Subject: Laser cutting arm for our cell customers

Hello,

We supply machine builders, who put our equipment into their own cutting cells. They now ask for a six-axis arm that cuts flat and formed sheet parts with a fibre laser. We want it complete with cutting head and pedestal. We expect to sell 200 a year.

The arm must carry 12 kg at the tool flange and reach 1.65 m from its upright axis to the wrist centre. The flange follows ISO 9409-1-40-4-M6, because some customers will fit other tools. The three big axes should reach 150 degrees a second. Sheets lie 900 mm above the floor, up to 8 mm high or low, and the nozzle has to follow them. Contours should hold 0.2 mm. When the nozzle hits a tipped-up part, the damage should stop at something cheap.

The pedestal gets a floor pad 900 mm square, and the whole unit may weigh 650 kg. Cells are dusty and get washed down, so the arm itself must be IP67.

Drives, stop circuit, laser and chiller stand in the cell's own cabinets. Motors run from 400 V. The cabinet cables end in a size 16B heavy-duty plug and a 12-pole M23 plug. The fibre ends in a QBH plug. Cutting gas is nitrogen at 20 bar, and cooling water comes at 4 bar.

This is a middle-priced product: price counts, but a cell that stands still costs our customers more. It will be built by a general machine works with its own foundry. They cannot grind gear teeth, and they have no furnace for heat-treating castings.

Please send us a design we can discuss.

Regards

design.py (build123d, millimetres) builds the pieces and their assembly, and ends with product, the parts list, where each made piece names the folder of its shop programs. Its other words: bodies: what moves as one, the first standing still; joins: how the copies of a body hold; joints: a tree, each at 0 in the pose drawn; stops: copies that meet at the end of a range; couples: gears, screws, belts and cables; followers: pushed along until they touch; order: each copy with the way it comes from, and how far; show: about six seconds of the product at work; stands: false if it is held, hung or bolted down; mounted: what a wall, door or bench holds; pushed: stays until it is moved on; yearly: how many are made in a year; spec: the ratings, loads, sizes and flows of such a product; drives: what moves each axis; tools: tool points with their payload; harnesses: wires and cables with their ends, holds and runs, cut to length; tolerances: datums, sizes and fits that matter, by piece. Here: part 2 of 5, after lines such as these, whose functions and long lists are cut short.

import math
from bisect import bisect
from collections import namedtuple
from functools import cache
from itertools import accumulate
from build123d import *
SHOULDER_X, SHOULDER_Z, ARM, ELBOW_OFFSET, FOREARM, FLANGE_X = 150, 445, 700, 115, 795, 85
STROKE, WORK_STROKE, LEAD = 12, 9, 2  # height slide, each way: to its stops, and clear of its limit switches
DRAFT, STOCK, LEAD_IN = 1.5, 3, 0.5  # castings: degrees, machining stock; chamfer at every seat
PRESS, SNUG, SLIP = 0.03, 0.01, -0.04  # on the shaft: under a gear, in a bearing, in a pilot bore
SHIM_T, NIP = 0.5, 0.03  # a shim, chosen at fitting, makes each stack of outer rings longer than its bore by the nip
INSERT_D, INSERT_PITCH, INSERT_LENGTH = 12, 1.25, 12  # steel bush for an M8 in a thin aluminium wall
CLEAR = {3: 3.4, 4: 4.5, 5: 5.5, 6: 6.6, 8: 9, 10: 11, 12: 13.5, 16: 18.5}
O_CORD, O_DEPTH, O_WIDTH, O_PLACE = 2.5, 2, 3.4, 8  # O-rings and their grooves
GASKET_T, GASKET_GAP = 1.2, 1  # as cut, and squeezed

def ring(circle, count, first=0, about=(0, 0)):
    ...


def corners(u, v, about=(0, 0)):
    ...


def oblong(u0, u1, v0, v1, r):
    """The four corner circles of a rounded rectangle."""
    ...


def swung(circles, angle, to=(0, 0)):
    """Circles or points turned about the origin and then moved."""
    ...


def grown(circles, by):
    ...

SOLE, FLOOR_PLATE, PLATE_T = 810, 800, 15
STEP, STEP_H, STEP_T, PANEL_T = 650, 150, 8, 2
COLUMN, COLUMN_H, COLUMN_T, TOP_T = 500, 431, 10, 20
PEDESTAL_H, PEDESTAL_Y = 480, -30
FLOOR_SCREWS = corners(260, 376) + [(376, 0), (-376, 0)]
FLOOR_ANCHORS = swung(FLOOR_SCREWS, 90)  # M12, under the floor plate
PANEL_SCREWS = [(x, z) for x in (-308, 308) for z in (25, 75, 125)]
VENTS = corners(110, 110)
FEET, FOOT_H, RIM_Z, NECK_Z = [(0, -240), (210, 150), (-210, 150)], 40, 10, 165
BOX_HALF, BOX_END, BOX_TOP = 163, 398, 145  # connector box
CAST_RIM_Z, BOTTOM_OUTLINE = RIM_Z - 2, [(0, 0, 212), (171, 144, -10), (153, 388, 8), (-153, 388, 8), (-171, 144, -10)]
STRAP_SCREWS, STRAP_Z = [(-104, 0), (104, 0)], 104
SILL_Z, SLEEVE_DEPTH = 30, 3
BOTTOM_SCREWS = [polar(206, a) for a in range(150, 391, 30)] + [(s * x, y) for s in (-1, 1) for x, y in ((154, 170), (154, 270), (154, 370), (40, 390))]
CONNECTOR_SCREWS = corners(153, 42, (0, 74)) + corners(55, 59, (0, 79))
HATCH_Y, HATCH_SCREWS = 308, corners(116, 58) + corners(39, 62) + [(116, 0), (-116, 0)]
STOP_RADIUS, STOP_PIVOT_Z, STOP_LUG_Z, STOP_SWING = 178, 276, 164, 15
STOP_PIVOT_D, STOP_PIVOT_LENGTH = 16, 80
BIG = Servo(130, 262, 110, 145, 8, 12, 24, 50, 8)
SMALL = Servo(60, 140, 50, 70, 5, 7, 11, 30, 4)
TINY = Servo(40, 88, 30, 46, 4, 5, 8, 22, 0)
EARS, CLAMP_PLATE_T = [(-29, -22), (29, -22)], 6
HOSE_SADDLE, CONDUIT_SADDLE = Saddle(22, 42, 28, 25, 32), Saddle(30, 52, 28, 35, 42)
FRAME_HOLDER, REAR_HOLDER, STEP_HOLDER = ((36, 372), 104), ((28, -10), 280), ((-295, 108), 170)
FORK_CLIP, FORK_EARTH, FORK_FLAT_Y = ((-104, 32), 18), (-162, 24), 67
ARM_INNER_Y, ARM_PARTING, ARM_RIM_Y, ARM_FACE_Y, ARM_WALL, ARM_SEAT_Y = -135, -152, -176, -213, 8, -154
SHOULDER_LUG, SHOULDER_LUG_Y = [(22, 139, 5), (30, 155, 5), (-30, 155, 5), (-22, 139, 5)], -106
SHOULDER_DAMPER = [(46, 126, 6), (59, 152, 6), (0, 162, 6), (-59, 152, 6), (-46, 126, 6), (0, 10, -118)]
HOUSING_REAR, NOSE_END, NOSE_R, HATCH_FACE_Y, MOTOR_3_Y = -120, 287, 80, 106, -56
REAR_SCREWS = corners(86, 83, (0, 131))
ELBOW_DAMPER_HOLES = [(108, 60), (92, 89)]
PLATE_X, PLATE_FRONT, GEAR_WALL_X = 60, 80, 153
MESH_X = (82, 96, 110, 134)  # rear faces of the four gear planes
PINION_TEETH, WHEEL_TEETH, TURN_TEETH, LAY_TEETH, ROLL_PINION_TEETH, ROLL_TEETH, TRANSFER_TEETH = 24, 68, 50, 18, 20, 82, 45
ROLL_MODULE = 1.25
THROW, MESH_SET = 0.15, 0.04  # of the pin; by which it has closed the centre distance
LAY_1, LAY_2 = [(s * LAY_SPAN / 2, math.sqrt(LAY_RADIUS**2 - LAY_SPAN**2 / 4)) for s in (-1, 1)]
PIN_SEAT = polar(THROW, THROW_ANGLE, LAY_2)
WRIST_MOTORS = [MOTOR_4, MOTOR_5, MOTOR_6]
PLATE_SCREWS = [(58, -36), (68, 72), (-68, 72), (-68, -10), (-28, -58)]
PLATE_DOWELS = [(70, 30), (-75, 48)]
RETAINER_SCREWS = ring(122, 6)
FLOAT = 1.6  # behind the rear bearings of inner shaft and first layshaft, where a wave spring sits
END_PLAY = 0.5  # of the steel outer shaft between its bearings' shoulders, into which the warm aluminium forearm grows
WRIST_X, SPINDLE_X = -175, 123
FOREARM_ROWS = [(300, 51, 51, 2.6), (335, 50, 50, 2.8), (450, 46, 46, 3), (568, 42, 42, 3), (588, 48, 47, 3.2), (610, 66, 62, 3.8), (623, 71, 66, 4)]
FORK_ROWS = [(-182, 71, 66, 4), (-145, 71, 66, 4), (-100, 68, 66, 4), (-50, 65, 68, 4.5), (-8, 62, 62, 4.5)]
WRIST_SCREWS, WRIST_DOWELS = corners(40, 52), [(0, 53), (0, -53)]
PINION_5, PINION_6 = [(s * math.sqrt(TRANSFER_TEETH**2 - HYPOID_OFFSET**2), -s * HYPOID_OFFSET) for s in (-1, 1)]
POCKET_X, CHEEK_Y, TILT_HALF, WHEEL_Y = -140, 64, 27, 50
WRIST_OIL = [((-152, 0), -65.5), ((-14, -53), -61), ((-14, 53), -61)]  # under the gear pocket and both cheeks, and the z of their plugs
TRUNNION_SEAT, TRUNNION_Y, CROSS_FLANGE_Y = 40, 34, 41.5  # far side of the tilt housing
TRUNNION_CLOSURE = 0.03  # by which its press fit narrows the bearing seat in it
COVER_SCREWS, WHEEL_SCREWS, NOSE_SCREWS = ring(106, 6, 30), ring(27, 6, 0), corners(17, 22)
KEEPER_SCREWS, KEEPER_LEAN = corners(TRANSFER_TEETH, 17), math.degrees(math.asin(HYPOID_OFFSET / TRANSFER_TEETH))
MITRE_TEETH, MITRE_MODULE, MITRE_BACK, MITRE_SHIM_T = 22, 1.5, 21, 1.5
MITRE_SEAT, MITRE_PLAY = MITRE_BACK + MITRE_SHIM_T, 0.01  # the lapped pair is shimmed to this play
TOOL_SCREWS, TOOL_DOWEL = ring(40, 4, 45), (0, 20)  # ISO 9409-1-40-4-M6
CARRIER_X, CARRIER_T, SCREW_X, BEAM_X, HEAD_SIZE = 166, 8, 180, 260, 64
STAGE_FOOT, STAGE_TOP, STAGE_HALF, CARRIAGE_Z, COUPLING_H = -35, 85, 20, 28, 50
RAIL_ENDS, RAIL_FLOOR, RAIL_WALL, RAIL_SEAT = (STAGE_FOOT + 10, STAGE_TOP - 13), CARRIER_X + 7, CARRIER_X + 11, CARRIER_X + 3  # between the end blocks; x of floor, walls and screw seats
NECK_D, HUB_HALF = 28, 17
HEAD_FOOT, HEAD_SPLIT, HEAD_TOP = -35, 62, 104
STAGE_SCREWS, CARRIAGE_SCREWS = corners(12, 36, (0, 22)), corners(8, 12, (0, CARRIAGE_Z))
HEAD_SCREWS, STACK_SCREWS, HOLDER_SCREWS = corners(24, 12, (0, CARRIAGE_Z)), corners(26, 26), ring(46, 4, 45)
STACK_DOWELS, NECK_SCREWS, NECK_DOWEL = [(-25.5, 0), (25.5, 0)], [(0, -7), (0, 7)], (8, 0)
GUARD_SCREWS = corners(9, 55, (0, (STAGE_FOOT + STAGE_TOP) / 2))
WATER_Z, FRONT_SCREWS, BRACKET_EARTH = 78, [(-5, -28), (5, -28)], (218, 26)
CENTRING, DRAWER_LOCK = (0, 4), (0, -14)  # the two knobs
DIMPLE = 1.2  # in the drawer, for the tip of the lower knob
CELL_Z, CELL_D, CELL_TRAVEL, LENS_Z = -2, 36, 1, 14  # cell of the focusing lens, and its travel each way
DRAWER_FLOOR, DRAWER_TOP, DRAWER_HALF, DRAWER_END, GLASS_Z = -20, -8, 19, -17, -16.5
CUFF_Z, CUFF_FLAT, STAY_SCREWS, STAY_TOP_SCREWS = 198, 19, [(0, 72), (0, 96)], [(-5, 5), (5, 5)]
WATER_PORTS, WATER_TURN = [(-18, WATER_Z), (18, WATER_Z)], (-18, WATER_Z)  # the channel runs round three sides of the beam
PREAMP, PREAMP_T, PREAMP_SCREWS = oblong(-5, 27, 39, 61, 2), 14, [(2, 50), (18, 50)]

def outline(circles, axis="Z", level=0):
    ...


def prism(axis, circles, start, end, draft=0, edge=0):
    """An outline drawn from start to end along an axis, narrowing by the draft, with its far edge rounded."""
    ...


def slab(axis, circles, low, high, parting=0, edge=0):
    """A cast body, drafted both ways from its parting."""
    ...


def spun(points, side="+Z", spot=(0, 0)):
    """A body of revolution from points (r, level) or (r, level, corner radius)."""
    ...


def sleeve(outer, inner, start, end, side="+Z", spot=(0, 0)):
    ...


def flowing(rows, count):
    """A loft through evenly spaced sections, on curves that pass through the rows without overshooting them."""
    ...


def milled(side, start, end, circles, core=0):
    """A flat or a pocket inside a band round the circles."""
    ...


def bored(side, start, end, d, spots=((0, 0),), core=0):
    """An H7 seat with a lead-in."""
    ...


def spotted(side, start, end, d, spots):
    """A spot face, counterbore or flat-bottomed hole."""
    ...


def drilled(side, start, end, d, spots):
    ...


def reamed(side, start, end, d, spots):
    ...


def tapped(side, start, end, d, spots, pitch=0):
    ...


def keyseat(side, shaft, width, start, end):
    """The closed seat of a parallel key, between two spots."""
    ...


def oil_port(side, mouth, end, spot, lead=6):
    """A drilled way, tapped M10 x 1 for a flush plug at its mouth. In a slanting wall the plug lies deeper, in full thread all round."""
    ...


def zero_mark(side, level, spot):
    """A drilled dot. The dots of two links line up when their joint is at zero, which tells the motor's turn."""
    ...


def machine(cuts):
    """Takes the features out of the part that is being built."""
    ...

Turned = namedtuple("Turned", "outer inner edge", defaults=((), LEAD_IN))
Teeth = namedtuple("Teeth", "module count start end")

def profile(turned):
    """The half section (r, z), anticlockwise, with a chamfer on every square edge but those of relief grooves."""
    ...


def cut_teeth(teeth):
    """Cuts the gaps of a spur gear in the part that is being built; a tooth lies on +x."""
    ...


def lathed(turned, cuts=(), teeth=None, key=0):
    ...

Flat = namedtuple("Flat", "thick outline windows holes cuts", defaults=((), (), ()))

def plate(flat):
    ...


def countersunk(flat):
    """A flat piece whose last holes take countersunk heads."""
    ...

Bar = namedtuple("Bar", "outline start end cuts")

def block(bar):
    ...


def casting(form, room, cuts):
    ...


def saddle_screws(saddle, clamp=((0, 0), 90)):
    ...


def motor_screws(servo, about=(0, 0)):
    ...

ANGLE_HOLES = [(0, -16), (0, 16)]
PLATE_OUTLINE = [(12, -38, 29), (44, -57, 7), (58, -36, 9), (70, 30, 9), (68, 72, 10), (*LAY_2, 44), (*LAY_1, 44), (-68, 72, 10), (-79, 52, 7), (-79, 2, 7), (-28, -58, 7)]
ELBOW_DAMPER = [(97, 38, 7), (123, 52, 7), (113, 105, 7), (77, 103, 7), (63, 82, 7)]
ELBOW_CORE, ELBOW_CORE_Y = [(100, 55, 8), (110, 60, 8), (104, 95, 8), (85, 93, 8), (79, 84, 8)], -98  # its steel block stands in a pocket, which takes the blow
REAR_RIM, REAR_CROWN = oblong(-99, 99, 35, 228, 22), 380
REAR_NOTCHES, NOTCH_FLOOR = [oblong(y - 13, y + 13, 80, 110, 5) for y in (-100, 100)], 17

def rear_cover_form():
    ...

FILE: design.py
@cache
def rear_cover_room():
    with BuildPart() as part:
        add(prism("Z", grown(REAR_RIM, -5), -8, 30, 9))
        add(prism("X", [(126, 31 - REAR_CROWN, REAR_CROWN - 5)], -110, 110), mode=Mode.INTERSECT)
        fillet(part.faces().sort_by(Axis.Z)[-1].edges(), 6)
        for y, z in REAR_SCREWS:
            add(prism("Z", [(y, z, 10), (y * 1.1, z + math.copysign(9, z - 131), 14)], 30, -10), mode=Mode.SUBTRACT)
        add([prism("Z", grown(notch, 7), 34, NOTCH_FLOOR - 5, 6, 6) for notch in REAR_NOTCHES], mode=Mode.SUBTRACT)
    return part.part


REAR_COVER_CUTS = [
    drilled("-Z", -2, 28, CLEAR[5], REAR_SCREWS),
    milled("-Z", -2, 0, grown(REAR_RIM, 5), 150),
    spotted("+Z", 28, 9, 11, REAR_SCREWS),
]


def make_rear_cover():
    return casting(rear_cover_form(), rear_cover_room(), REAR_COVER_CUTS)


COVER_PAD_Z, COVER_PAD_SCREWS = 40, swung(ANGLE_HOLES, -REAR_HOLDER[1] - 90, (REAR_HOLDER[0][0], -REAR_HOLDER[0][1]))


@cache
def motor_cover_form():
    with BuildPart() as part:
        add(spun([(0, -2), (91, -2), (90.5, 7.7, 2), (78, 7.7, 1), (75, 30, 12), (0, 33)]))
        add(prism("Z", [(*spot, 14) for spot in COVER_PAD_SCREWS], 30, COVER_PAD_Z + 2, 5))
    return part.part


@cache
def motor_cover_room():
    return spun([(0, -8), (74, -8), (70, 25, 8), (0, 28)])


MOTOR_COVER_CUTS = [
    drilled("-Z", -2, 8, CLEAR[5], ring(168, 6)),
    milled("-Z", -2, 0, [(0, 0, 95)], 140),
    spotted("+Z", 9, 6, 10, ring(168, 6)),
    milled("+Z", COVER_PAD_Z + 3, COVER_PAD_Z, [(*spot, 17) for spot in COVER_PAD_SCREWS]),
    tapped("+Z", COVER_PAD_Z, 24, INSERT_D, COVER_PAD_SCREWS, INSERT_PITCH),
]


def make_motor_cover():
    return casting(motor_cover_form(), motor_cover_room(), MOTOR_COVER_CUTS)


FOREARM_END = FOREARM + WRIST_X
# locknut thread M60 x 2, relief, seats of gear, rear bearing, front bearing and seal sleeve
SPINDLE = Turned([(60, 10), (57, 13), (62 + PRESS, 42), (65 + SNUG, 63), (68, 132), (70 + SNUG, 148), (72 + 2 * PRESS, 165), (2 * NOSE_R, 168)])


@cache
def forearm_form():
    with BuildPart() as part:
        add(flowing(FOREARM_ROWS, 30))
        add(spun([(0, NOSE_END + 1), (NOSE_R, NOSE_END + 1), (NOSE_R, 305, 12), (54, 320, 20), (44, 345), (0, 345)], "+X"))
    return part.part


@cache
def forearm_room():
    return spun([(0, 105), (17, 105), (17, 185), (23, 195), (23, 285), (41, 322, 20), (34, 580, 20), (17, 602), (17, 640), (0, 640)], "+X")


FOREARM_CUTS = [
    milled("+X", FOREARM_END + 6, FOREARM_END, oblong(-76, 76, -72, 72, 30), 32),
    bored("+X", FOREARM_END, FOREARM_END - 9, 42, core=32),
    bored("+X", FOREARM_END - 9, FOREARM_END - 17, 37, core=32),  # lip seals on the outer shaft keep the hollow dry
    drilled("+X", FOREARM_END, FOREARM_END - 16, CLEAR[8], WRIST_SCREWS),
    reamed("+X", FOREARM_END, FOREARM_END - 8, 6, WRIST_DOWELS),
    bored("-X", SPINDLE_X, SPINDLE_X + 9 + END_PLAY, 42, core=32),
    bored("-X", SPINDLE_X + 9 + END_PLAY, SPINDLE_X + 17, 37, core=32),
    *[milled(side, up * 68, up * 43.5, oblong(570, FOREARM_END - 12, y - 27, y + 27, 5.5)) for side, up in (("+Z", 1), ("-Z", -1)) for y in (-48, 48)],
    keyseat("+Z", 62, 8, (143, 0), (157, 0)),
    zero_mark("+Z", NOSE_R, (NOSE_END + 6, 0)),
]


def make_forearm():
    with BuildPart() as part:
        add(forearm_form())
        add(spun([(r, SPINDLE_X + z) for r, z in profile(SPINDLE) if r < 50], "+X"))
        add(forearm_room(), mode=Mode.SUBTRACT)
        machine(FOREARM_CUTS)
    return part.part


@cache
def fork_form():
    with BuildPart() as part:
        add(flowing(FORK_ROWS, 14))
        add(slab("Z", oblong(WRIST_X - 4, 20, -90, 90, 5), -80, 80), mode=Mode.INTERSECT)
        add(spun([(0, -69), (64, -66, 5), (64, 66, 5), (0, 69)], "+Y"))
        add(slab("Z", oblong(-64, 64, -70, 70, 3), -60, 60) & sleeve(116, 0, -72, 72, "+Y"))  # stock on the seats of the covers
        for side in (-1, 1):
            add(spun([(0, -132), (5, -132, 4), (7, -50), (0, -50)], "+X", (side * 67, 0)))  # rib
    return part.part


@cache
def fork_room():
    """The gap between the cheeks, and the pocket behind it that opens downward."""
    mouth = [(72, -76, 0), (72, 76, 0), (-86, 76, 0), (-60, 0, -13), (-86, -76, 0)]
    with BuildPart() as part:
        add(prism("Y", [*mouth[:2], (-68, 76, 0), (-30, 0, -5), (-68, -76, 0)], -35, 35))  # room for the nose cap, clear of the pinions' bores
        add(sleeve(126, 0, -35, 35, "+Y"), mode=Mode.SUBTRACT)
        add(prism("Y", mouth, -TILT_HALF - 2, TILT_HALF + 2))
        add(prism("Z", oblong(-128, -30, -22, 22, 8), -76, 24, edge=6))
        add(prism("Z", oblong(-128, -88, -22, 22, 8), 0, 58, edge=6))
        add(prism("X", [(*PINION_5, 20), (0, 0, 34), (*PINION_6, 20), (0, 0, 34)], WRIST_X - 14, POCKET_X - STOCK))
    return part.part


FORK_CUTS = [
    milled("-X", WRIST_X - 5, WRIST_X, oblong(-76, 76, -72, 72, 30), 60),
    milled("-X", WRIST_X, POCKET_X, [(*PINION_5, 25), (0, 0, 40), (*PINION_6, 25), (0, 0, 40)]),
    bored("-X", POCKET_X, -62, 24, [PINION_5, PINION_6]),
    bored("-X", POCKET_X, POCKET_X + 6, 24),
    spotted("-X", -62, -26, 18, [PINION_5, PINION_6]),
    spotted("-X", POCKET_X + 6, POCKET_X + 7, 20, [(0, 0)]),
    tapped("-X", WRIST_X, WRIST_X + 22, 8, WRIST_SCREWS),
    tapped("-X", POCKET_X, POCKET_X + 9.5, 4, swung(KEEPER_SCREWS, -KEEPER_LEAN)),
    reamed("-X", WRIST_X, WRIST_X + 9, 6, WRIST_DOWELS),
    *[cut for side, s in (("-Y", -1), ("+Y", 1)) for cut in (
        milled(side, s * 75, s * CHEEK_Y, [(0, 0, 59)]),
        bored(side, s * CHEEK_Y, s * 44, 96),
        tapped(side, s * CHEEK_Y, s * (CHEEK_Y - 10), 4, COVER_SCREWS))],
    bored("-Y", -44, -39, 48),
    spotted("-Y", -39, -TILT_HALF, 40, [(0, 0)]),
    bored("+Y", 44, TILT_HALF, 52),  # seal and bearing of the trunnion
    milled("+Y", FORK_FLAT_Y + 5, FORK_FLAT_Y, oblong(-172, -90, 9, 44, 11)),
    tapped("+Y", FORK_FLAT_Y, FORK_FLAT_Y - 10, 5, [FORK_CLIP[0], FORK_EARTH]),
    *[oil_port("-Z", z, -38, spot) for spot, z in WRIST_OIL],
]


def make_wrist_fork():
    return casting(fork_form(), fork_room(), FORK_CUTS)


TILT_NOSE, TILT_BACK, TILT_OIL_Z = 65, -38, -42.5


@cache
def tilt_form():
    return slab("Y", [(0, 0, 43), (TILT_NOSE - 1, -30, 4), (TILT_NOSE - 1, 30, 4)], -TILT_HALF - 2, TILT_HALF + 2)


@cache
def tilt_room():
    return sleeve(30, 0, -55, 80, "+X")


TILT_CUTS = [
    *[milled(side, s * (TILT_HALF + 2), s * TILT_HALF, oblong(-48, 72, -47, 47, 11)) for side, s in (("-Y", -1), ("+Y", 1))],
    bored("-Y", -TILT_HALF, -10, 18),
    tapped("-Y", -TILT_HALF, -10, 5, WHEEL_SCREWS),
    bored("+Y", TILT_HALF, MITRE_BACK - 0.5, TRUNNION_SEAT),
    spotted("+Y", MITRE_BACK - 0.5, 0, 35.5, [(0, 0)]),
    milled("+X", TILT_NOSE + 4, TILT_NOSE, oblong(-33, 33, -42, 42, 11), 28),
    spotted("+X", TILT_NOSE, -45, 37.5, [(0, 0)]),
    bored("+X", TILT_NOSE, MITRE_SEAT - SHIM_T, 42, core=28),
    tapped("+X", TILT_NOSE, TILT_NOSE - 9, 4, NOSE_SCREWS),
    milled("-X", -44, TILT_BACK, oblong(-34, 34, -28, 28, 11), 28),
    bored("-X", TILT_BACK, TILT_BACK + 7, 40, core=36),
    oil_port("-Z", TILT_OIL_Z, -16, (0, 0)),
]


def make_tilt_housing():
    return casting(tilt_form(), tilt_room(), TILT_CUTS)


# ---------------------------------------------------------------- flat and bent pieces


def square(size, r=0):
    return oblong(-size / 2, size / 2, -size / 2, size / 2, r)


def upright(width, height):
    return oblong(-width / 2, width / 2, 0, height, 0)


ANCHORS = swung(FEET, 0, (0, -PEDESTAL_Y))
PAD_Z = PEDESTAL_H - 2 * PLATE_T - COLUMN_H
SOLE_PLATE = Flat(PLATE_T, square(SOLE, 3), cuts=[tapped("+Z", PLATE_T, -3, 10, FLOOR_SCREWS), drilled("+Z", PLATE_T, -1, CLEAR[12], FLOOR_ANCHORS)])
FLOOR_FLAT = Flat(PLATE_T, square(FLOOR_PLATE, 10), holes=[(200, [(0, 0)])], cuts=[drilled("+Z", PLATE_T, -1, CLEAR[10], FLOOR_SCREWS)])
COLUMN_WALL = Flat(COLUMN_T, upright(COLUMN - COLUMN_T, COLUMN_H), holes=[(30, [(120, 70)])])  # vent
COLUMN_RIB = Flat(COLUMN_T, [(15, 0, 0), (120, 0, 0), (40, COLUMN_H - 40, 0), (0, COLUMN_H - 40, 0), (0, 15, 0)])
TOP_PLATE = Flat(TOP_T, square(COLUMN, 2), cuts=[
    drilled("+Z", TOP_T, -1, CLEAR[6], VENTS),
    *[milled("+Z", TOP_T, PAD_Z, [(*spot, 52)]) for spot in ANCHORS],
    bored("+Z", PAD_Z, PAD_Z - SLEEVE_DEPTH, 25, ANCHORS[1:]),
    tapped("+Z", PAD_Z, -4, 16, ANCHORS)])
STEP_SIDE = Flat(STEP_T, upright(STEP - 2 * STEP_T - PANEL_T, STEP_H - STEP_T))
STEP_BACK = Flat(STEP_T, upright(STEP, STEP_H - STEP_T), cuts=[tapped("+Z", STEP_T, -2, 5, saddle_screws(CONDUIT_SADDLE, STEP_HOLDER))])
STEP_FRONT = Flat(STEP_T, upright(STEP, STEP_H - STEP_T), [oblong(-270, 270, 30, 112, 15)], cuts=[tapped("+Z", STEP_T, -2, 4, PANEL_SCREWS)])
DECK_EDGE = COLUMN / 2 + 1.5  # the deck's halves are pushed in from the sides, and their seam is ground flush
STEP_DECK = Flat(STEP_T, [(0, PANEL_T - STEP / 2, 0), (STEP / 2, PANEL_T - STEP / 2, 0), (STEP / 2, STEP / 2, 0), (0, STEP / 2, 0),
                          (0, DECK_EDGE, 0), (DECK_EDGE - 1, DECK_EDGE - 1, -1), (DECK_EDGE - 1, 1 - DECK_EDGE, -1), (0, -DECK_EDGE, 0)])
FRONT_PANEL = Flat(PANEL_T, oblong(-STEP / 2, STEP / 2, 7, STEP_H, 1), holes=[(CLEAR[4], PANEL_SCREWS)])

# Sheet metal of the base
POWER_SOCKET, SIGNAL_SOCKET, BATTERY, EARTH_STUD = (-65, 68), (28, 70), (98, 48), (115, 95)
POWER_SCREWS, SIGNAL_SCREWS, BATTERY_SCREWS = corners(51.5, 16), corners(12, 12), [(-36, 0), (36, 0)]  # housing size 16B; M23 flange
MEASURING_BOARD, BRAKE_BOARD, BOARD_T = (-46, 110, 84), (58, 84, 84), 1.6  # place along x, length, width
BUTTONS = [(x, y) for y in (-11, 11) for x in (-30, -10, 10)] + [(31, 0)]  # one for each brake; the last enables them


def board_holes(board):
    return corners(board[1] / 2 - 5, board[2] / 2 - 5) + [(0, s * (board[2] / 2 - 5)) for s in (-1, 1)]


STANDOFFS = [(board[0] + x, y) for board in (MEASURING_BOARD, BRAKE_BOARD) for x, y in board_holes(board)]
BOTTOM_COVER = Flat(3, BOTTOM_OUTLINE, holes=[(CLEAR[5], BOTTOM_SCREWS)])
BOTTOM_GASKET = BOTTOM_COVER._replace(thick=GASKET_T, windows=[[(0, 0, 199), (156, 140, -10), (139, 375, 7), (-139, 375, 7), (-156, 140, -10)]])
# The harness leaves the strap sideways, toward the connector plate, once its clamp is off
STRAP_T, STRAP_EDGE = 20, -HOSE_SADDLE.bore / 2
GLAND_STRAP = Flat(STRAP_T, [(106, -20, 14), (106, 4, 14), (84, 12, 6), (40, STRAP_EDGE + 10, -10), (-40, STRAP_EDGE + 10, -10), (-84, 12, 6), (-106, 4, 14), (-106, -20, 14)], cuts=[
    drilled("+Z", STRAP_T, -1, CLEAR[8], STRAP_SCREWS),
    tapped("+Y", STRAP_EDGE, STRAP_EDGE - 12, 5, saddle_screws(HOSE_SADDLE, ((0, STRAP_T / 2), 90)))])
CONNECTOR_PLATE = Flat(5, oblong(-161, 161, RIM_Z, BOX_TOP, 4), [swung(oblong(-43, 43, -17.5, 17.5, 2), 0, POWER_SOCKET)], [(CLEAR[5], CONNECTOR_SCREWS), (21, [SIGNAL_SOCKET])], [
    tapped("+Z", 5, -2, 4, swung(POWER_SCREWS, 0, POWER_SOCKET) + swung(BATTERY_SCREWS, 0, BATTERY)),
    tapped("+Z", 5, -2, 3, swung(SIGNAL_SCREWS, 0, SIGNAL_SOCKET)),
    tapped("+Z", 5, -2, 5, [EARTH_STUD])])
CONNECTOR_GASKET = Flat(GASKET_T, CONNECTOR_PLATE.outline, [oblong(-146, 146, SILL_Z, 131, 8)], [(CLEAR[5], CONNECTOR_SCREWS)])
# Each brake button lies 5 deep in a well of the cover, where only a finger tip reaches it. The standoffs' holes are blind
WELLS, WELL_FLOOR = swung(BUTTONS, 0, (BRAKE_BOARD[0], 0)), 2
BOARD_COVER = Flat(10, oblong(-126, 126, -70, 70, 8), cuts=[
    drilled("+Z", 10, -1, CLEAR[5], HATCH_SCREWS),
    tapped("-Z", 0, 6.5, 3, STANDOFFS),
    spotted("+Z", 10, WELL_FLOOR, 17, WELLS),
    spotted("+Z", WELL_FLOOR, -0.5, 10, WELLS)])
BOARD_GASKET = Flat(GASKET_T, BOARD_COVER.outline, [oblong(-107, 107, -54, 54, 10)], [(CLEAR[5], HATCH_SCREWS)])

REAR_GASKET = Flat(GASKET_T, grown(REAR_RIM, -0.5), [[(70, 43, 2), (86, 48, -9), (91, 64, 2), (91, 198, 2), (86, 214, -9), (70, 220, 2), (-70, 220, 2), (-86, 214, -9), (-91, 198, 2), (-91, 64, 2), (-86, 48, -9), (-70, 43, 2)]], [(CLEAR[5], REAR_SCREWS)])
MOTOR_GASKET = Flat(GASKET_T, [(0, 0, 91)], holes=[(152, [(0, 0)]), (CLEAR[5], ring(168, 6))])
STOP_COLLAR = Flat(10, [(0, 0, 29)], holes=[(30, [(0, 0)])])
WRIST_WASHER = Flat(4, [(9, -5, 3), (0, 0, 7), (-10, 4, 3), (-10, -5, 3)], holes=[(8.4, [(0, 0)])])  # spreads the screw's load over the forearm's flange
ELBOW_BLOCK = Flat(25, ELBOW_CORE, cuts=[drilled("+Z", 25, -1, CLEAR[8], ELBOW_DAMPER_HOLES)])  # the damper is bonded round it
CLAMP_PLATE = Flat(CLAMP_PLATE_T, [(*EARS[1], 11), (31, 11, 3), (-31, 11, 3), (*EARS[0], 11), (0, -38, -20)], holes=[(CLEAR[8], EARS)], cuts=[
    tapped("+Z", CLAMP_PLATE_T, -2, 5, saddle_screws(HOSE_SADDLE) + [(-27, 6), (27, 6)])])
# The keeper takes the pinions' thrust; the inner shaft's front bearing passes its middle hole
KEEPER = Flat(4, [(s * TRANSFER_TEETH, 0, 23.5) for s in (-1, 1)], holes=[(20, [(s * TRANSFER_TEETH, 0) for s in (-1, 1)]), (26, [(0, 0)])], cuts=[drilled("+Z", 4, -1, CLEAR[4], KEEPER_SCREWS)])
WHEEL_SHIM = Flat(SHIM_T, [(0, 0, 18.5)], holes=[(18.4, [(0, 0)]), (CLEAR[5], WHEEL_SCREWS)])  # its thickness is chosen for the hypoid mesh
MOTOR_PLATE_T, PIN_LOCK = PLATE_FRONT - PLATE_X, 9
MOTOR_PLATE = Flat(MOTOR_PLATE_T, PLATE_OUTLINE, cuts=[
    drilled("+Z", MOTOR_PLATE_T, -1, CLEAR[6], PLATE_SCREWS),
    bored("+Z", MOTOR_PLATE_T, MOTOR_PLATE_T - 6 - FLOAT, 24, [(0, 0), LAY_1]),
    bored("+Z", MOTOR_PLATE_T, PIN_LOCK - 1, 10, [PIN_SEAT]),
    spotted("+Z", MOTOR_PLATE_T, 1, 28, WRIST_MOTORS),
    reamed("+Z", MOTOR_PLATE_T, MOTOR_PLATE_T - 9, 6, PLATE_DOWELS),
    spotted("-Z", 0, 7, 11, PLATE_SCREWS),
    spotted("-Z", 0, PIN_LOCK, 13, [PIN_SEAT]),
    bored("-Z", 0, 4, SMALL.pilot, WRIST_MOTORS),
    tapped("-Z", 0, 8, 5, [p for motor in WRIST_MOTORS for p in motor_screws(SMALL, motor)])])


def make_sole_plate():
    return countersunk(SOLE_PLATE)


def make_floor_plate():
    return countersunk(FLOOR_FLAT)


def make_keeper():
    return countersunk(KEEPER)


def make_column_wall():
    return plate(COLUMN_WALL)


def make_column_rib():
    return plate(COLUMN_RIB)


def make_top_plate():
    return plate(TOP_PLATE)


def make_step_side():
    return plate(STEP_SIDE)


def make_step_back():
    return plate(STEP_BACK)


def make_step_front():
    return plate(STEP_FRONT)


def make_step_deck():
    return plate(STEP_DECK)


def make_front_panel():
    return plate(FRONT_PANEL)


def make_bottom_cover():
    return plate(BOTTOM_COVER)


def make_bottom_gasket():
    return plate(BOTTOM_GASKET)


def make_gland_strap():
    return plate(GLAND_STRAP)


def make_connector_plate():
    return plate(CONNECTOR_PLATE)


def make_connector_gasket():
    return plate(CONNECTOR_GASKET)


def make_board_cover():
    return plate(BOARD_COVER)


def make_board_gasket():
    return plate(BOARD_GASKET)


def make_rear_gasket():
    return plate(REAR_GASKET)


def make_motor_gasket():
    return plate(MOTOR_GASKET)


def make_stop_collar():
    return plate(STOP_COLLAR)


def make_wrist_washer():
    return plate(WRIST_WASHER)


def make_wheel_shim():
    return plate(WHEEL_SHIM)


def make_elbow_block():
    return plate(ELBOW_BLOCK)


def make_clamp_plate():
    return plate(CLAMP_PLATE)


def make_motor_plate():
    return plate(MOTOR_PLATE)


def make_shoulder_damper():
    """It is pushed over the arm's lug and bonded; z = 0 is the lug's end."""
    height = SHOULDER_LUG_Y - ARM_INNER_Y
    with BuildPart() as part:
        add(prism("Z", SHOULDER_DAMPER, 0, height, 1))
        add(prism("Z", SHOULDER_LUG, height, 0, DRAFT), mode=Mode.SUBTRACT)
    return part.part


def make_elbow_damper():
    with BuildPart() as part:
        add(prism("Z", ELBOW_DAMPER, 0, 28, 4, 3))
        add(prism("Z", ELBOW_CORE, 28, 0, 0.5), mode=Mode.SUBTRACT)
    return part.part


# Angle that carries the conduit past the shoulder and the elbow
ANGLE_T, ANGLE_BEND, ANGLE_WIDTH, ANGLE_TOE, ANGLE_LEG_X, ANGLE_HEIGHT = 5, 8, 56, -13, 30, 167
SHOULDER_SADDLE, ELBOW_SADDLE = ((0, 135), 35), ((0, 122), 25)  # place on the leg, and splay away from the arm
ANGLE_CUTS = [tapped("+X", ANGLE_LEG_X + ANGLE_T, ANGLE_LEG_X - 2, 5, saddle_screws(CONDUIT_SADDLE, SHOULDER_SADDLE) + saddle_screws(CONDUIT_SADDLE, ELBOW_SADDLE))]


def make_conduit_angle():
    with BuildPart() as part:
        with BuildSketch(Plane.XZ) as sketch:
            Polygon((ANGLE_TOE, 0), (ANGLE_LEG_X + ANGLE_T, 0), (ANGLE_LEG_X + ANGLE_T, ANGLE_HEIGHT), (ANGLE_LEG_X, ANGLE_HEIGHT), (ANGLE_LEG_X, ANGLE_T), (ANGLE_TOE, ANGLE_T), align=None)
            fillet(sketch.vertices().sort_by_distance((ANGLE_LEG_X, ANGLE_T, 0))[0], ANGLE_BEND)
            fillet(sketch.vertices().sort_by_distance((ANGLE_LEG_X + ANGLE_T, 0, 0))[0], ANGLE_BEND + ANGLE_T)
        extrude(amount=ANGLE_WIDTH / 2, both=True)
        machine([spotted("+Z", ANGLE_T, 0, CLEAR[8], ANGLE_HOLES), *ANGLE_CUTS])
    return part.part


GUARD_T, GUARD_HALF, GUARD_X, GUARD_LEG, GUARD_BEND = 1, STAGE_HALF + 1, SCREW_X + STAGE_HALF + 1, 13, 1.5
TONGUE_HALF = 14  # of the head's bracket, which reaches through the guard
GUARD_WINDOW = oblong(-TONGUE_HALF - 1, TONGUE_HALF + 1, CARRIAGE_Z - 22 - STROKE, CARRIAGE_Z + 22 + STROKE, 1.5)


def make_slide_guard():
    with BuildPart() as part:
        with BuildSketch(Plane.XZ.offset(-STAGE_TOP)):
            add(outline(oblong(-GUARD_HALF - GUARD_T, GUARD_HALF + GUARD_T, 0, 2 * GUARD_LEG, GUARD_BEND + GUARD_T)))
            add(outline(oblong(-GUARD_HALF, GUARD_HALF, GUARD_T, 2 * GUARD_LEG - GUARD_T, GUARD_BEND)), mode=Mode.SUBTRACT)
            Rectangle(4 * GUARD_HALF, 2 * GUARD_LEG, mode=Mode.INTERSECT)
        extrude(amount=STAGE_TOP - STAGE_FOOT, dir=(0, -1, 0))
        machine([milled("+Z", GUARD_T, 0, GUARD_WINDOW), spotted("+Z", GUARD_T, 0, CLEAR[3], GUARD_SCREWS)])
    return part.part


def bare_board(board):
    return plate(Flat(BOARD_T, oblong(-board[1] / 2, board[1] / 2, -board[2] / 2, board[2] / 2, 0), holes=[(3.2, board_holes(board))]))


def make_measuring_board():
    return bare_board(MEASURING_BOARD)


def make_brake_board():
    return bare_board(BRAKE_BOARD)


# ---------------------------------------------------------------- gears and shafts

Gear = namedtuple("Gear", "blank teeth key cuts", defaults=(0, ()))


def tip(count, module=1):
    return module * (count + 2)


WAIST_MODULE, WAIST_PINION_TEETH, CENTRE_TEETH = 2, 34, 106
WAIST_SET_SCREW, WRIST_SET_SCREW, OUTER_SEAT = (0, 32), (0, 9), 24.5
WAIST_PINION = Gear(Turned([(tip(WAIST_PINION_TEETH, WAIST_MODULE), 24), (42, 40)], [(BIG.shaft, 40)]), Teeth(WAIST_MODULE, WAIST_PINION_TEETH, 0, 24), BIG.key, [tapped("+Y", 21, 9, 6, [WAIST_SET_SCREW])])
CENTRE_GEAR = Gear(Turned([(tip(CENTRE_TEETH, WAIST_MODULE), 20)], [(80, 20)]), Teeth(WAIST_MODULE, CENTRE_TEETH, 0, 20), 8)
SHORT_PINION = Gear(Turned([(20, 16), (tip(PINION_TEETH), 27)], [(SMALL.shaft, 27)]), Teeth(1, PINION_TEETH, 16, 27), SMALL.key, [tapped("+Y", 10, 3.5, 4, [WRIST_SET_SCREW])])
LONG_PINION = Gear(Turned([(20, 30), (tip(PINION_TEETH), 41)], [(SMALL.shaft, 41)]), Teeth(1, PINION_TEETH, 30, 41), SMALL.key, SHORT_PINION.cuts)
LAY_WHEEL = Gear(Turned([(tip(WHEEL_TEETH), 11)], [(14, 11)]), Teeth(1, WHEEL_TEETH, 0, 11), 4)
BEND_WHEEL = Gear(Turned([(tip(WHEEL_TEETH), 11), (38, 26), (32.4, 27)], [(OUTER_SEAT, 27)]), Teeth(1, WHEEL_TEETH, 0, 11), 5)
TURN_WHEEL = Gear(Turned([(tip(TURN_TEETH), 11)], [(12, 11)], 0.3), Teeth(1, TURN_TEETH, 0, 11), 4)
ROLL_WHEEL = Gear(Turned([(tip(ROLL_TEETH, ROLL_MODULE), 16), (76, 30)], [(62, 30)]), Teeth(ROLL_MODULE, ROLL_TEETH, 0, 16), 8, [tapped("-Z", 0, 18, 6, ring(85, 2, 90))])  # holes for a puller
TRANSFER_WHEEL = Gear(Turned([(32.4, 1), (38, 6), (tip(TRANSFER_TEETH), 16)], [(OUTER_SEAT, 16)]), Teeth(1, TRANSFER_TEETH, 6, 16), 5)
TRANSFER_GEAR = Gear(Turned([(tip(TRANSFER_TEETH), 10)], [(12, 10)], 0.3), Teeth(1, TRANSFER_TEETH, 0, 10), 4)

LAY_X = PLATE_FRONT - 6
FIRST_KEY = MESH_X[0] + 5.5 - LAY_X


def small_keyseat(shaft, middle):
    return keyseat("+X", shaft, 4, (0, middle - 2), (0, middle + 2))


FIRST_LAYSHAFT = Gear(Turned([(12 + SNUG, 6), (14 + PRESS, 19), (15.2, 35), (tip(LAY_TEETH), 48), (14, 80), (12 + SNUG, 85)], edge=0.3), Teeth(1, LAY_TEETH, 35, 48), 0, [small_keyseat(14, FIRST_KEY)])

# The second layshaft is wheel and pinion in one, on two drawn-cup needle bearings between two thrust washers
CLUSTER_LENGTH, NEEDLE_D, NEEDLE_LENGTH, RACE_WASHER_T = 41, 16, 10, 2.75
SECOND_LAYSHAFT = Turned([(tip(WHEEL_TEETH), 11), (21, 24), (tip(ROLL_PINION_TEETH, ROLL_MODULE), CLUSTER_LENGTH)], [(NEEDLE_D, CLUSTER_LENGTH)], 0.3)
CLUSTER_TEETH = [Teeth(1, WHEEL_TEETH, 0, 11), Teeth(ROLL_MODULE, ROLL_PINION_TEETH, 24, CLUSTER_LENGTH)]
PIN_X, RACE_X = PLATE_X + PIN_LOCK + 0.5, (MESH_X[2] - RACE_WASHER_T - 0.1, GEAR_WALL_X + 1)
LAYSHAFT_PIN = Turned([(d, x - PIN_X) for d, x in ((10 - SNUG, PLATE_FRONT), (15, RACE_X[0]), (12, RACE_X[1] - 0.5), (11 - SNUG, RACE_X[1] + 9))], edge=0.3)
PIN_WASHER = Turned([(12.5, 3)], [(6.4, 3)], 0.1)  # thick, to bridge the pin's bore
LAYSHAFT_PIN_CUTS = [milled("-Z", 0, 2, [(0, -6, 2), (0, 6, 2)]), tapped("-Z", 0, 16, 6, [(0, 0)])]  # slot to turn it by; lock screw

TRANSFER_X = (-169, -155)  # rear faces of the two spur pairs in the wrist
INNER_LENGTH, OUTER_LENGTH = FOREARM + POCKET_X + 6 - LAY_X, FOREARM + TRANSFER_X[0] + 10 - MESH_X[1]
INNER_KEYS, OUTER_KEYS = (FIRST_KEY, FOREARM + TRANSFER_X[1] + 5 - LAY_X), (12, OUTER_LENGTH - 8)
INNER_SHAFT = Turned([(12 + SNUG, 8), (12 + PRESS, 19), (14, INNER_LENGTH - 21), (12 + SNUG, INNER_LENGTH)], edge=0.3)
OUTER_SHAFT = Turned([(OUTER_SEAT + PRESS, 27), (25 + SNUG, 47), (24.6, OUTER_LENGTH - 36), (25 + SNUG, OUTER_LENGTH - 16), (OUTER_SEAT + PRESS, OUTER_LENGTH)],
                     [(20, 3.5), (15.4, OUTER_LENGTH)], 0.3)  # relieved between the seats; its rear end holds the inner shaft's seal
INNER_SHAFT_CUTS = [small_keyseat(12, z) for z in INNER_KEYS]
OUTER_SHAFT_CUTS = [keyseat("+X", OUTER_SEAT, 5, (0, z - 3.5), (0, z + 3.5)) for z in OUTER_KEYS]


def spur(gear):
    return lathed(gear.blank, gear.cuts, gear.teeth, gear.key)


def make_waist_pinion():
    return spur(WAIST_PINION)


def make_centre_gear():
    return spur(CENTRE_GEAR)


def make_short_pinion():
    return spur(SHORT_PINION)


def make_long_pinion():
    return spur(LONG_PINION)


def make_lay_wheel():
    return spur(LAY_WHEEL)


def make_bend_wheel():
    return spur(BEND_WHEEL)


def make_turn_wheel():
    return spur(TURN_WHEEL)


def make_roll_wheel():
    return spur(ROLL_WHEEL)


def make_transfer_wheel():
    return spur(TRANSFER_WHEEL)


def make_transfer_gear():
    return spur(TRANSFER_GEAR)


def make_first_layshaft():
    return spur(FIRST_LAYSHAFT)


def make_second_layshaft():
    with BuildPart() as part:
        add(lathed(SECOND_LAYSHAFT))
        for teeth in CLUSTER_TEETH:
            cut_teeth(teeth)
    return part.part


def make_layshaft_pin():
    """Both journals lie off the axis of the race by the throw."""
    (rear, first), *body, (front, length) = LAYSHAFT_PIN.outer
    with BuildPart() as part:
        with Locations((0, 0, first)):
            add(lathed(LAYSHAFT_PIN._replace(outer=[(d, z - first) for d, z in body])))
        with Locations((THROW, 0)):
            add(lathed(LAYSHAFT_PIN._replace(outer=[(rear, length / 2), (front, length)])))
        machine(LAYSHAFT_PIN_CUTS)
    return part.part


def make_pin_washer():
    return lathed(PIN_WASHER)


def make_inner_shaft():
    return lathed(INNER_SHAFT, INNER_SHAFT_CUTS)


def make_outer_shaft():
    return lathed(OUTER_SHAFT, OUTER_SHAFT_CUTS)


# ---------------------------------------------------------------- turned pieces

GUIDE_SLEEVE = Turned([(25 + SLIP, 14)], [(17, 14)], 0.3)
PIPE_GROOVE = 22
CABLE_PIPE = Turned([(70 + SLIP, 3), (60, PIPE_GROOVE - O_WIDTH / 2), (60.2 - 2 * O_DEPTH, PIPE_GROOVE + O_WIDTH / 2), (60, 148)], [(52, 148)], 1)
STOP_PIN_Z = 150
STOP_PIN = Turned([(32, 84), (32, 95.2, 38), (38, 143)], edge=1)  # tough and soft: in an overrun it bends below its cone, takes the arm's energy, and is then replaced
STOP_PIN_CUTS = [reamed("+X", 19, -20, STOP_PIVOT_D + 0.1, [(0, STOP_PIVOT_Z - STOP_PIN_Z)])]
# Spacer and sleeve are ground to one length, so that the locknut gives the matched bearings their own preload;
# being of aluminium, they grow with housing and spindle, and both stacks stay clamped when warm
ROLL_SPAN = 72
ROLL_SPACER = Turned([(99.8, ROLL_SPAN)], [(90, ROLL_SPAN)])
ROLL_SLEEVE = Turned([(76, 2), (88, ROLL_SPAN - 2), (79, ROLL_SPAN)], [(68.2, ROLL_SPAN)])
SEAL_SLEEVE = Turned([(80, 18)], [(72, 18)], 1)  # hardened track of the roll seal
ROLL_RETAINER = Turned([(139.9, 16)], [(90, 5), (100, 16)])
ROLL_RETAINER_CUTS = [drilled("+Z", 16, -1, CLEAR[5], RETAINER_SCREWS), spotted("+Z", 16, 10, 10, RETAINER_SCREWS)]
PINION_SPAN = 58 - SHIM_T  # spacer and sleeve are ground together to one length
PINION_SPACER = Turned([(23.8, PINION_SPAN)], [(20, PINION_SPAN)], 0.3)
PINION_SLEEVE = Turned([(15.8, PINION_SPAN)], [(12.5, PINION_SPAN)], 0)  # between the inner rings
GEAR_SPACER = Turned([(17, 14)], [(12.2, 14)], 0.3)
GEAR_COLLAR = Turned([(17, 5)], [(12.2, 5)], 0.3)  # reaches through the keeper to an inner ring
# The trunnion carries the tilt housing in the far cheek. The preload of the tapers passes from the cross shaft to its web through a needle thrust bearing
TILT_TRUNNION = Turned(*[[(d, y - MITRE_BACK) for d, y in steps] for steps in (
    ((TRUNNION_SEAT + 2 * PRESS, TILT_HALF), (42, TRUNNION_Y), (40 + SNUG, TRUNNION_Y + 7)), ((30 + TRUNNION_CLOSURE, 30), (21, TRUNNION_Y), (30.2, TRUNNION_Y + 7)))], 0.3)
TILT_HUB = Turned([(18 + SLIP, 7), (38, 30 - SHIM_T), (18 + SLIP, 41), (15 + SNUG, 53)])
TILT_HUB_CUTS = [drilled("-Z", 7, 31, CLEAR[5], WHEEL_SCREWS)]
CROSS_Y = 11.5
CROSS_SHAFT = Turned([(d, y - CROSS_Y) for d, y in ((12 + PRESS, MITRE_SEAT), (17 + SNUG, 30), (17 + SLIP, CROSS_FLANGE_Y), (44, WHEEL_Y - SHIM_T), (18 + SLIP, 61), (15 + SNUG, 73))])
CROSS_SHAFT_CUTS = [small_keyseat(12, 5), tapped("+Z", WHEEL_Y - SHIM_T - CROSS_Y, CROSS_FLANGE_Y - 2 - CROSS_Y, 5, WHEEL_SCREWS), tapped("-Z", 0, 12, 5, [(0, 0)])]
WRIST_COVER = Turned([(96 + SLIP, 3), (120, 18)], [(85.2, 1 + SHIM_T), (35, 12), (28, 13), (0, 18)])  # what the lathe leaves of the casting
WRIST_COVER_CUTS = [spotted("+Z", 11, 6, 8, COVER_SCREWS), drilled("+Z", 6, 2, CLEAR[4], COVER_SCREWS)]
FLANGE_START = 11.5
TOOL_FLANGE = Turned([(d, x - FLANGE_START) for d, x in ((12 + PRESS, MITRE_SEAT + 0.5), (20 + SNUG, 62), (25, 75), (63, 79), (49.98, FLANGE_X))], [(0, 79 - FLANGE_START), (25, FLANGE_X - FLANGE_START)])
TOOL_FLANGE_CUTS = [  # ISO 9409-1-40-4-M6; the pilot is drawn in the middle of 50 h8
    tapped("+Z", FLANGE_X - FLANGE_START, 73 - FLANGE_START, 6, TOOL_SCREWS),
    reamed("+Z", FLANGE_X - FLANGE_START, 74 - FLANGE_START, 6, [TOOL_DOWEL]),
    small_keyseat(12, 5),
    tapped("-Z", 0, 12, 5, [(0, 0)]),
    zero_mark("-X", -31.5, (0, 77 - FLANGE_START))]
FLANGE_SPAN = 17 - MITRE_SHIM_T  # spacer and sleeve are ground together to one length, which gives the matched bearings their own preload
FLANGE_SPACER = Turned([(41.8, FLANGE_SPAN)], [(36, FLANGE_SPAN)], 0.3)
FLANGE_SLEEVE = Turned([(26, FLANGE_SPAN)], [(20.2, FLANGE_SPAN)], 0.3)  # between the inner rings
NOSE_CAP = Turned([(42 + SLIP, 3), (66, 12)], [(32, 5), (35, 12)])
NOSE_CAP_CUTS = [drilled("+Z", 12, 2, CLEAR[4], NOSE_SCREWS), spotted("+Z", 12, 7.5, 7.5, NOSE_SCREWS), zero_mark("-X", -33, (0, 7.5))]  # one mark for bend and turn

# Cutting head
ADAPTER = Turned([(25 + SLIP, 5), (60, 17), (NECK_D + SLIP, 54)])
ADAPTER_CUTS = [
    spotted("+Z", 17, 11, 10.5, TOOL_SCREWS),
    drilled("+Z", 11, 4, CLEAR[6], TOOL_SCREWS),
    reamed("+Z", 17, 4, 6, [TOOL_DOWEL]),
    tapped("+Z", 54, 39, 6, NECK_SCREWS),
    reamed("+Z", 54, 46, 6, [NECK_DOWEL])]
# The tube, M30 x 1 outside, is tightened on its shoulder; an O-ring under its nose holds the lens
COLLIMATOR_TUBE = Turned([(27.5, 1), (30, 8), (28, 10), (36, 69)], [(23, 69)])
COLLIMATOR_TUBE_CUTS = [tapped("+Z", 69, 54, 24, [(0, 0)], 1)]  # the fibre receiver's thread sets the focus, and the lock ring keeps it
LOCK_RING = Turned([(36, 5)], [(23, 5)])
LOCK_RING_CUTS = [tapped("-Z", 0, 7, 24, [(0, 0)], 1), *[drilled(side, s * 18, s * 14.5, 2.5, [(0, 2.5)]) for side, s in (("+X", 1), ("-X", -1))]]  # for a pin spanner
# A knob and a set screw push the cell against two spring plungers until the beam is in the middle of the orifice; the spacer keeps it on its floor
LENS_CELL = Turned([(CELL_D, 30)], [(25, LENS_Z - CELL_Z), (30, 22), (31, 30)], 0.3)
LENS_CELL_CUTS = [tapped("+Z", 30, 23.5, 32, [(0, 0)], 1)._replace(deep=8)]
LENS_SPACER = Turned([(CELL_D + 2 * CELL_TRAVEL - 0.1, 33.9)], [(26, 33.9)], 0.3)
# Holder and cone are the sensor's guard: insulated from the head, and driven by the preamplifier through the lead's screen
GUARD_INSULATOR = Turned([(56, 3), (33.9, 6)], [(30.1, 4), (22, 6)], 0.3)
GUARD_INSULATOR_CUTS = [drilled("+Z", 3, -1, CLEAR[4], HOLDER_SCREWS)]
NOZZLE_HOLDER = Turned([(28, 7, 37), (56, 19), (30, 21)], [(21, 21)])
NOZZLE_HOLDER_CUTS = [
    tapped("-Z", 0, 10, 22, [(0, 0)], 1),
    drilled("+Z", 19, 6, CLEAR[5], HOLDER_SCREWS),
    *[cut for side, s in (("-Y", -1), ("+Y", 1)) for cut in (spotted(side, s * 28, s * 27, 10, [(0, 12.8)]), tapped(side, s * 27, s * 20, 5, [(0, 12.8)]))],
    drilled("-Y", -27, -8, 4.2, [(0, 12.8)]),  # way of the sensor pin
    drilled("+Y", 27, 8, 3, [(0, 12.8)])]  # way of the cutting gas
# Only the nozzle senses the gap. The electrode, bonded in a ceramic bush, leads from the tip's sprung contact to the socket's sprung pin.
# In a strike the ceramic tip breaks first; the nut frees it
SENSOR_CONE = Turned([(14, 5), (12.6, 6.5), (15.2, 52.5, 23), (26, 56.5), (20.4, 58.5), (22, 64.5)], [(10.5, 26.5), (15, 54.5), (17, 64.5)], 0.3)  # M14 x 1 and M22 x 1 outside
ELECTRODE = Turned([(8.5, 25), (13, 62), (15, 69)], [(6, 28), (11, 69)], 0.3)
TIP_NUT = Turned([(13, 2, 16.5), (16.5, 9.5)], [(10.7, 1.5), (13, 9.5)], 0)
TIP_NUT_CUTS = [tapped("+Z", 9.5, 3, 14, [(0, 0)], 1)._replace(deep=8)]
NOZZLE = Turned([(2.6, 8, 11), (11, 11), (4.9, 12.5), (6, 17.5)], [(1.2, 4), (3, 17.5)], 0)  # M6 x 0.75 outside
# The cuff stands on its stay, clear of the fibre's plug and receiver. A screw draws its slit top band shut on the conduit, which is 30 across
CUFF_H, CUFF_FOOT, CUFF_BAND = 47, 10, 13
CONDUIT_CUFF, CUFF_SCREWS, CUFF_SEAT = Turned([(42, CUFF_H)], [(24, CUFF_FOOT), (30.04, CUFF_H)]), [(18, CUFF_H - 6)], 6
CONDUIT_CUFF_CUTS = [
    spotted("+Y", 16, CUFF_SEAT, 6.2, CUFF_SCREWS),
    drilled("+Y", CUFF_SEAT, 0, CLEAR[3], CUFF_SCREWS),
    tapped("+Y", 0, -15, 3, CUFF_SCREWS),
    milled("+Y", 22, -2, oblong(-12, 28, CUFF_FOOT, CUFF_H - CUFF_BAND, 5.5)),  # the hoses leave by this window, which also frees the band
    milled("+Y", -2, -22, oblong(-9, 7, CUFF_FOOT + 1, CUFF_H - CUFF_BAND - 1, 5.5)),  # and the cables by this one
    milled("+Y", 22, CUFF_FLAT, oblong(-16, 16, -8, CUFF_FOOT + 9, 5.5)),
    tapped("+Y", CUFF_FLAT, 8, 4, STAY_TOP_SCREWS),
    milled("+X", 21, 14, [(0, CUFF_H - CUFF_BAND - 4, 2), (0, CUFF_H + 2, 2)])]


def make_guide_sleeve():
    return lathed(GUIDE_SLEEVE)


def make_cable_pipe():
    return lathed(CABLE_PIPE)


def make_stop_pin():
    return lathed(STOP_PIN, STOP_PIN_CUTS)


def make_roll_spacer():
    return lathed(ROLL_SPACER)


def make_roll_sleeve():
    return lathed(ROLL_SLEEVE)


def make_seal_sleeve():
    return lathed(SEAL_SLEEVE)


def make_roll_retainer():
    return lathed(ROLL_RETAINER, ROLL_RETAINER_CUTS)


def make_pinion_spacer():
    return lathed(PINION_SPACER)


def make_pinion_sleeve():
    return lathed(PINION_SLEEVE)


def make_gear_spacer():
    return lathed(GEAR_SPACER)


def make_gear_collar():
    return lathed(GEAR_COLLAR)


def make_tilt_trunnion():
    return lathed(TILT_TRUNNION)


def make_tilt_hub():
    return lathed(TILT_HUB, TILT_HUB_CUTS)


def make_cross_shaft():
    return lathed(CROSS_SHAFT, CROSS_SHAFT_CUTS)


@cache
def wrist_cover_form():
    """The cast outside, with the fork's rib running on to the boss, and the bend's zero mark opposite."""
    with BuildPart() as part:
        add(spun([(0, -2), (50, -2), (50.2, 1), (58.2, 1), (58, 7.5), (39, 13), (36, 17), (31.5, 17), (30.7, 16.2), (29.3, 16.2), (28.5, 17), (0, 17)]))
        add(prism("Z", oblong(-57.5, -33, -6, 6, 2), 6, 14.5, 8))
        add(prism("Z", oblong(38, 57.5, -2.5, 2.5, 1.5), 6, 12, 8))
    return part.part


def make_wrist_cover():
    with BuildPart() as part:
        add(wrist_cover_form())
        add(lathed(WRIST_COVER), mode=Mode.INTERSECT)
        machine(WRIST_COVER_CUTS)
    return part.part


def make_tool_flange():
    return lathed(TOOL_FLANGE, TOOL_FLANGE_CUTS)


def make_flange_spacer():
    return lathed(FLANGE_SPACER)


def make_flange_sleeve():
    return lathed(FLANGE_SLEEVE)


def make_nose_cap():
    return lathed(NOSE_CAP, NOSE_CAP_CUTS)


def make_adapter():
    return lathed(ADAPTER, ADAPTER_CUTS)


def make_collimator_tube():
    return lathed(COLLIMATOR_TUBE, COLLIMATOR_TUBE_CUTS)


def make_lock_ring():
    return lathed(LOCK_RING, LOCK_RING_CUTS)


def make_lens_cell():
    return lathed(LENS_CELL, LENS_CELL_CUTS)


def make_guard_insulator():
    return lathed(GUARD_INSULATOR, GUARD_INSULATOR_CUTS)


def make_tip_nut():
    return lathed(TIP_NUT, TIP_NUT_CUTS)


def make_lens_spacer():
    return lathed(LENS_SPACER)


def make_nozzle_holder():
    return lathed(NOZZLE_HOLDER, NOZZLE_HOLDER_CUTS)


def make_sensor_cone():
    return lathed(SENSOR_CONE)


def make_electrode():
    return lathed(ELECTRODE)


def make_nozzle():
    return lathed(NOZZLE)


def make_conduit_cuff():
    return lathed(CONDUIT_CUFF, CONDUIT_CUFF_CUTS)


# ---------------------------------------------------------------- pieces milled from bar


def saddle_bar(saddle):
    r = saddle.bore / 2
    return Bar(upright(saddle.width, saddle.height), -saddle.length / 2, saddle.length / 2, [
        milled("+Z", saddle.length / 2, -saddle.length / 2 - 1, [(0, -2, r), (0, r, r)]),
        drilled("+Y", saddle.height, -0.5, CLEAR[5], saddle_screws(saddle))])


HOSE_CLAMP, CONDUIT_CLAMP = saddle_bar(HOSE_SADDLE), saddle_bar(CONDUIT_SADDLE)
CARRIER = Bar(oblong(132, CARRIER_X, -STAGE_HALF, STAGE_HALF, 0), STAGE_FOOT + 5, RAIL_ENDS[1] - 2, [
    *[milled("-X", 132, CARRIER_X - CARRIER_T, oblong(-32, 32, *ends, 11)) for ends in ((18, STAGE_TOP), (STAGE_FOOT - 11, -18))],
    *[milled("-X", 132, CARRIER_X - CARRIER_T, oblong(y - 12, y + 12, -32, 32, 11)) for y in (-HUB_HALF - 12, HUB_HALF + 12)],
    bored("-X", 132, 134, NECK_D),
    reamed("-X", 134, 143, 6, [NECK_DOWEL]),
    spotted("+X", CARRIER_X, 146, 11, NECK_SCREWS),
    drilled("+X", 146, 133, CLEAR[6], NECK_SCREWS),
    tapped("+X", CARRIER_X, CARRIER_X - CARRIER_T - 2, 4, STAGE_SCREWS)])
COUPLING_HOUSING = Bar(square(TINY.size, 3), 0, COUPLING_H, [
    bored("+Z", COUPLING_H, -1, TINY.pilot),
    *[drilled(side, start, COUPLING_H / 2, CLEAR[4], motor_screws(TINY)) for side, start in (("-Z", 0), ("+Z", COUPLING_H))],
    drilled("+Y", 20, 10, 8, [(0, 14), (0, 32)])])
HEAD_X = BEAM_X - HEAD_SIZE / 2
HEAD_BRACKET = Bar(oblong(190, HEAD_X, -32, 32, 0), CARRIAGE_Z - 20, CARRIAGE_Z + 20, [
    *[milled("-X", 190, 208, oblong(y - 12, y + 12, CARRIAGE_Z - 32, CARRIAGE_Z + 32, 11)) for y in (-TONGUE_HALF - 12, TONGUE_HALF + 12)],
    spotted("+X", HEAD_X, 199, 8, CARRIAGE_SCREWS),
    drilled("+X", 199, 189.5, CLEAR[4], CARRIAGE_SCREWS),
    tapped("+X", HEAD_X, HEAD_X - 14, 5, HEAD_SCREWS),
    tapped("-Y", -32, -24, 5, [BRACKET_EARTH])])
HEAD_BODY = Bar(square(HEAD_SIZE, 5), HEAD_FOOT, HEAD_SPLIT, [
    bored("-Z", HEAD_FOOT, HEAD_FOOT + 3 + O_DEPTH, 34),
    spotted("-Z", HEAD_FOOT + 3 + O_DEPTH, CELL_Z + 1, 22, [(0, 0)]),
    tapped("-Z", HEAD_FOOT, HEAD_FOOT + 10, 4, HOLDER_SCREWS),
    spotted("+Z", HEAD_SPLIT, CELL_Z, CELL_D + 2 * CELL_TRAVEL, [(0, 0)]),
    tapped("+Z", HEAD_SPLIT, HEAD_SPLIT - 10, 4, STACK_SCREWS),
    reamed("+Z", HEAD_SPLIT, HEAD_SPLIT - 8, 6, STACK_DOWELS),
    spotted("+X", 32, 26, 9.5, HEAD_SCREWS),
    drilled("+X", 26, -32.5, CLEAR[5], HEAD_SCREWS),
    tapped("-Y", -32, -24.5, 3, PREAMP_SCREWS + FRONT_SCREWS),
    milled("+X", 32, DRAWER_END - 0.5, oblong(-DRAWER_HALF - 5.5, DRAWER_HALF + 5.5, DRAWER_FLOOR, DRAWER_TOP, 5.5)),
    tapped("-Y", -32, -17, 4, [CENTRING, DRAWER_LOCK]),
    tapped("+X", 32, 17, 4, [CENTRING]),
    *[tapped(side, s * 32, s * 17, 5, [CENTRING]) for side, s in (("-X", -1), ("+Y", 1))]])
# The cover glass lies under a ledge of the drawer, kept in by its seal. The lower knob's tip locks the drawer
GLASS_DRAWER = Bar(oblong(DRAWER_END, 38, -27, 27, 0), -32, -4, [
    *[milled("-X", DRAWER_END, 32, oblong(-40, 40, z, z + 24, 11)) for z in (DRAWER_TOP + SLIP, DRAWER_FLOOR - 23.9)],
    *[milled("-X", DRAWER_END, 32, oblong(y, y + 24, -34, 6, 11)) for y in (DRAWER_HALF, -DRAWER_HALF - 24)],
    bored("-Z", DRAWER_FLOOR + 0.1, GLASS_Z + 5, 30),
    spotted("-Z", GLASS_Z + 5, DRAWER_TOP + 1, 22, [(0, 0)]),
    spotted("-Y", -DRAWER_HALF, DIMPLE - DRAWER_HALF, 4.2, [DRAWER_LOCK])])
# The stay leads the conduit's pull and twist into the collimator block, past the optics
STAY_BACK, STAY_SEAT, STAY_HOLES = CUFF_FLAT + 25, 39, swung(STAY_TOP_SCREWS, 0, (0, CUFF_Z))
CONDUIT_STAY = Bar(oblong(-10, 10, CUFF_FLAT, STAY_BACK, 0), HEAD_SPLIT + 2, CUFF_Z + CUFF_FOOT, [
    milled("-Y", CUFF_FLAT, 32, oblong(-21, 21, HEAD_SPLIT - 10, CUFF_Z, 11)),
    spotted("+Y", STAY_BACK, STAY_SEAT, 9.5, STAY_SCREWS),
    drilled("+Y", STAY_SEAT, 31, CLEAR[5], STAY_SCREWS),
    spotted("+Y", STAY_BACK, 31, 7.5, STAY_HOLES),
    drilled("-Y", CUFF_FLAT, 31.5, CLEAR[4], STAY_HOLES)])
COLLIMATOR_BLOCK = Bar(square(HEAD_SIZE, 5), HEAD_SPLIT, HEAD_TOP, [
    bored("+Z", HEAD_TOP, 86, 28),  # collimating lens
    tapped("+Z", HEAD_TOP, 93, 30, [(0, 0)], 1),
    spotted("+Z", 86, HEAD_SPLIT - 1, 24, [(0, 0)]),
    spotted("+Z", HEAD_TOP, 99, 7.5, STACK_SCREWS),
    drilled("+Z", 99, HEAD_SPLIT - 0.5, CLEAR[4], STACK_SCREWS),
    reamed("-Z", HEAD_SPLIT, HEAD_SPLIT + 9, 6, STACK_DOWELS),
    drilled("+Y", 32, WATER_TURN[0] - 1, 4.2, WATER_PORTS),
    tapped("+Y", 32, 25, 5, WATER_PORTS),
    tapped("+Y", 32, 22, 5, STAY_SCREWS),
    drilled("-X", -32, WATER_PORTS[1][0] + 1, 4.2, [WATER_TURN]),
    tapped("-X", -32, -25, 5, [WATER_TURN])])


def make_hose_clamp():
    return block(HOSE_CLAMP)


def make_conduit_clamp():
    return block(CONDUIT_CLAMP)


def make_carrier():
    return block(CARRIER)


def make_coupling_housing():
    return block(COUPLING_HOUSING)


def make_head_bracket():
    return block(HEAD_BRACKET)


def make_head_body():
    return block(HEAD_BODY)


def make_glass_drawer():
    return block(GLASS_DRAWER)


def make_conduit_stay():
    return block(CONDUIT_STAY)


def make_collimator_block():
    return block(COLLIMATOR_BLOCK)
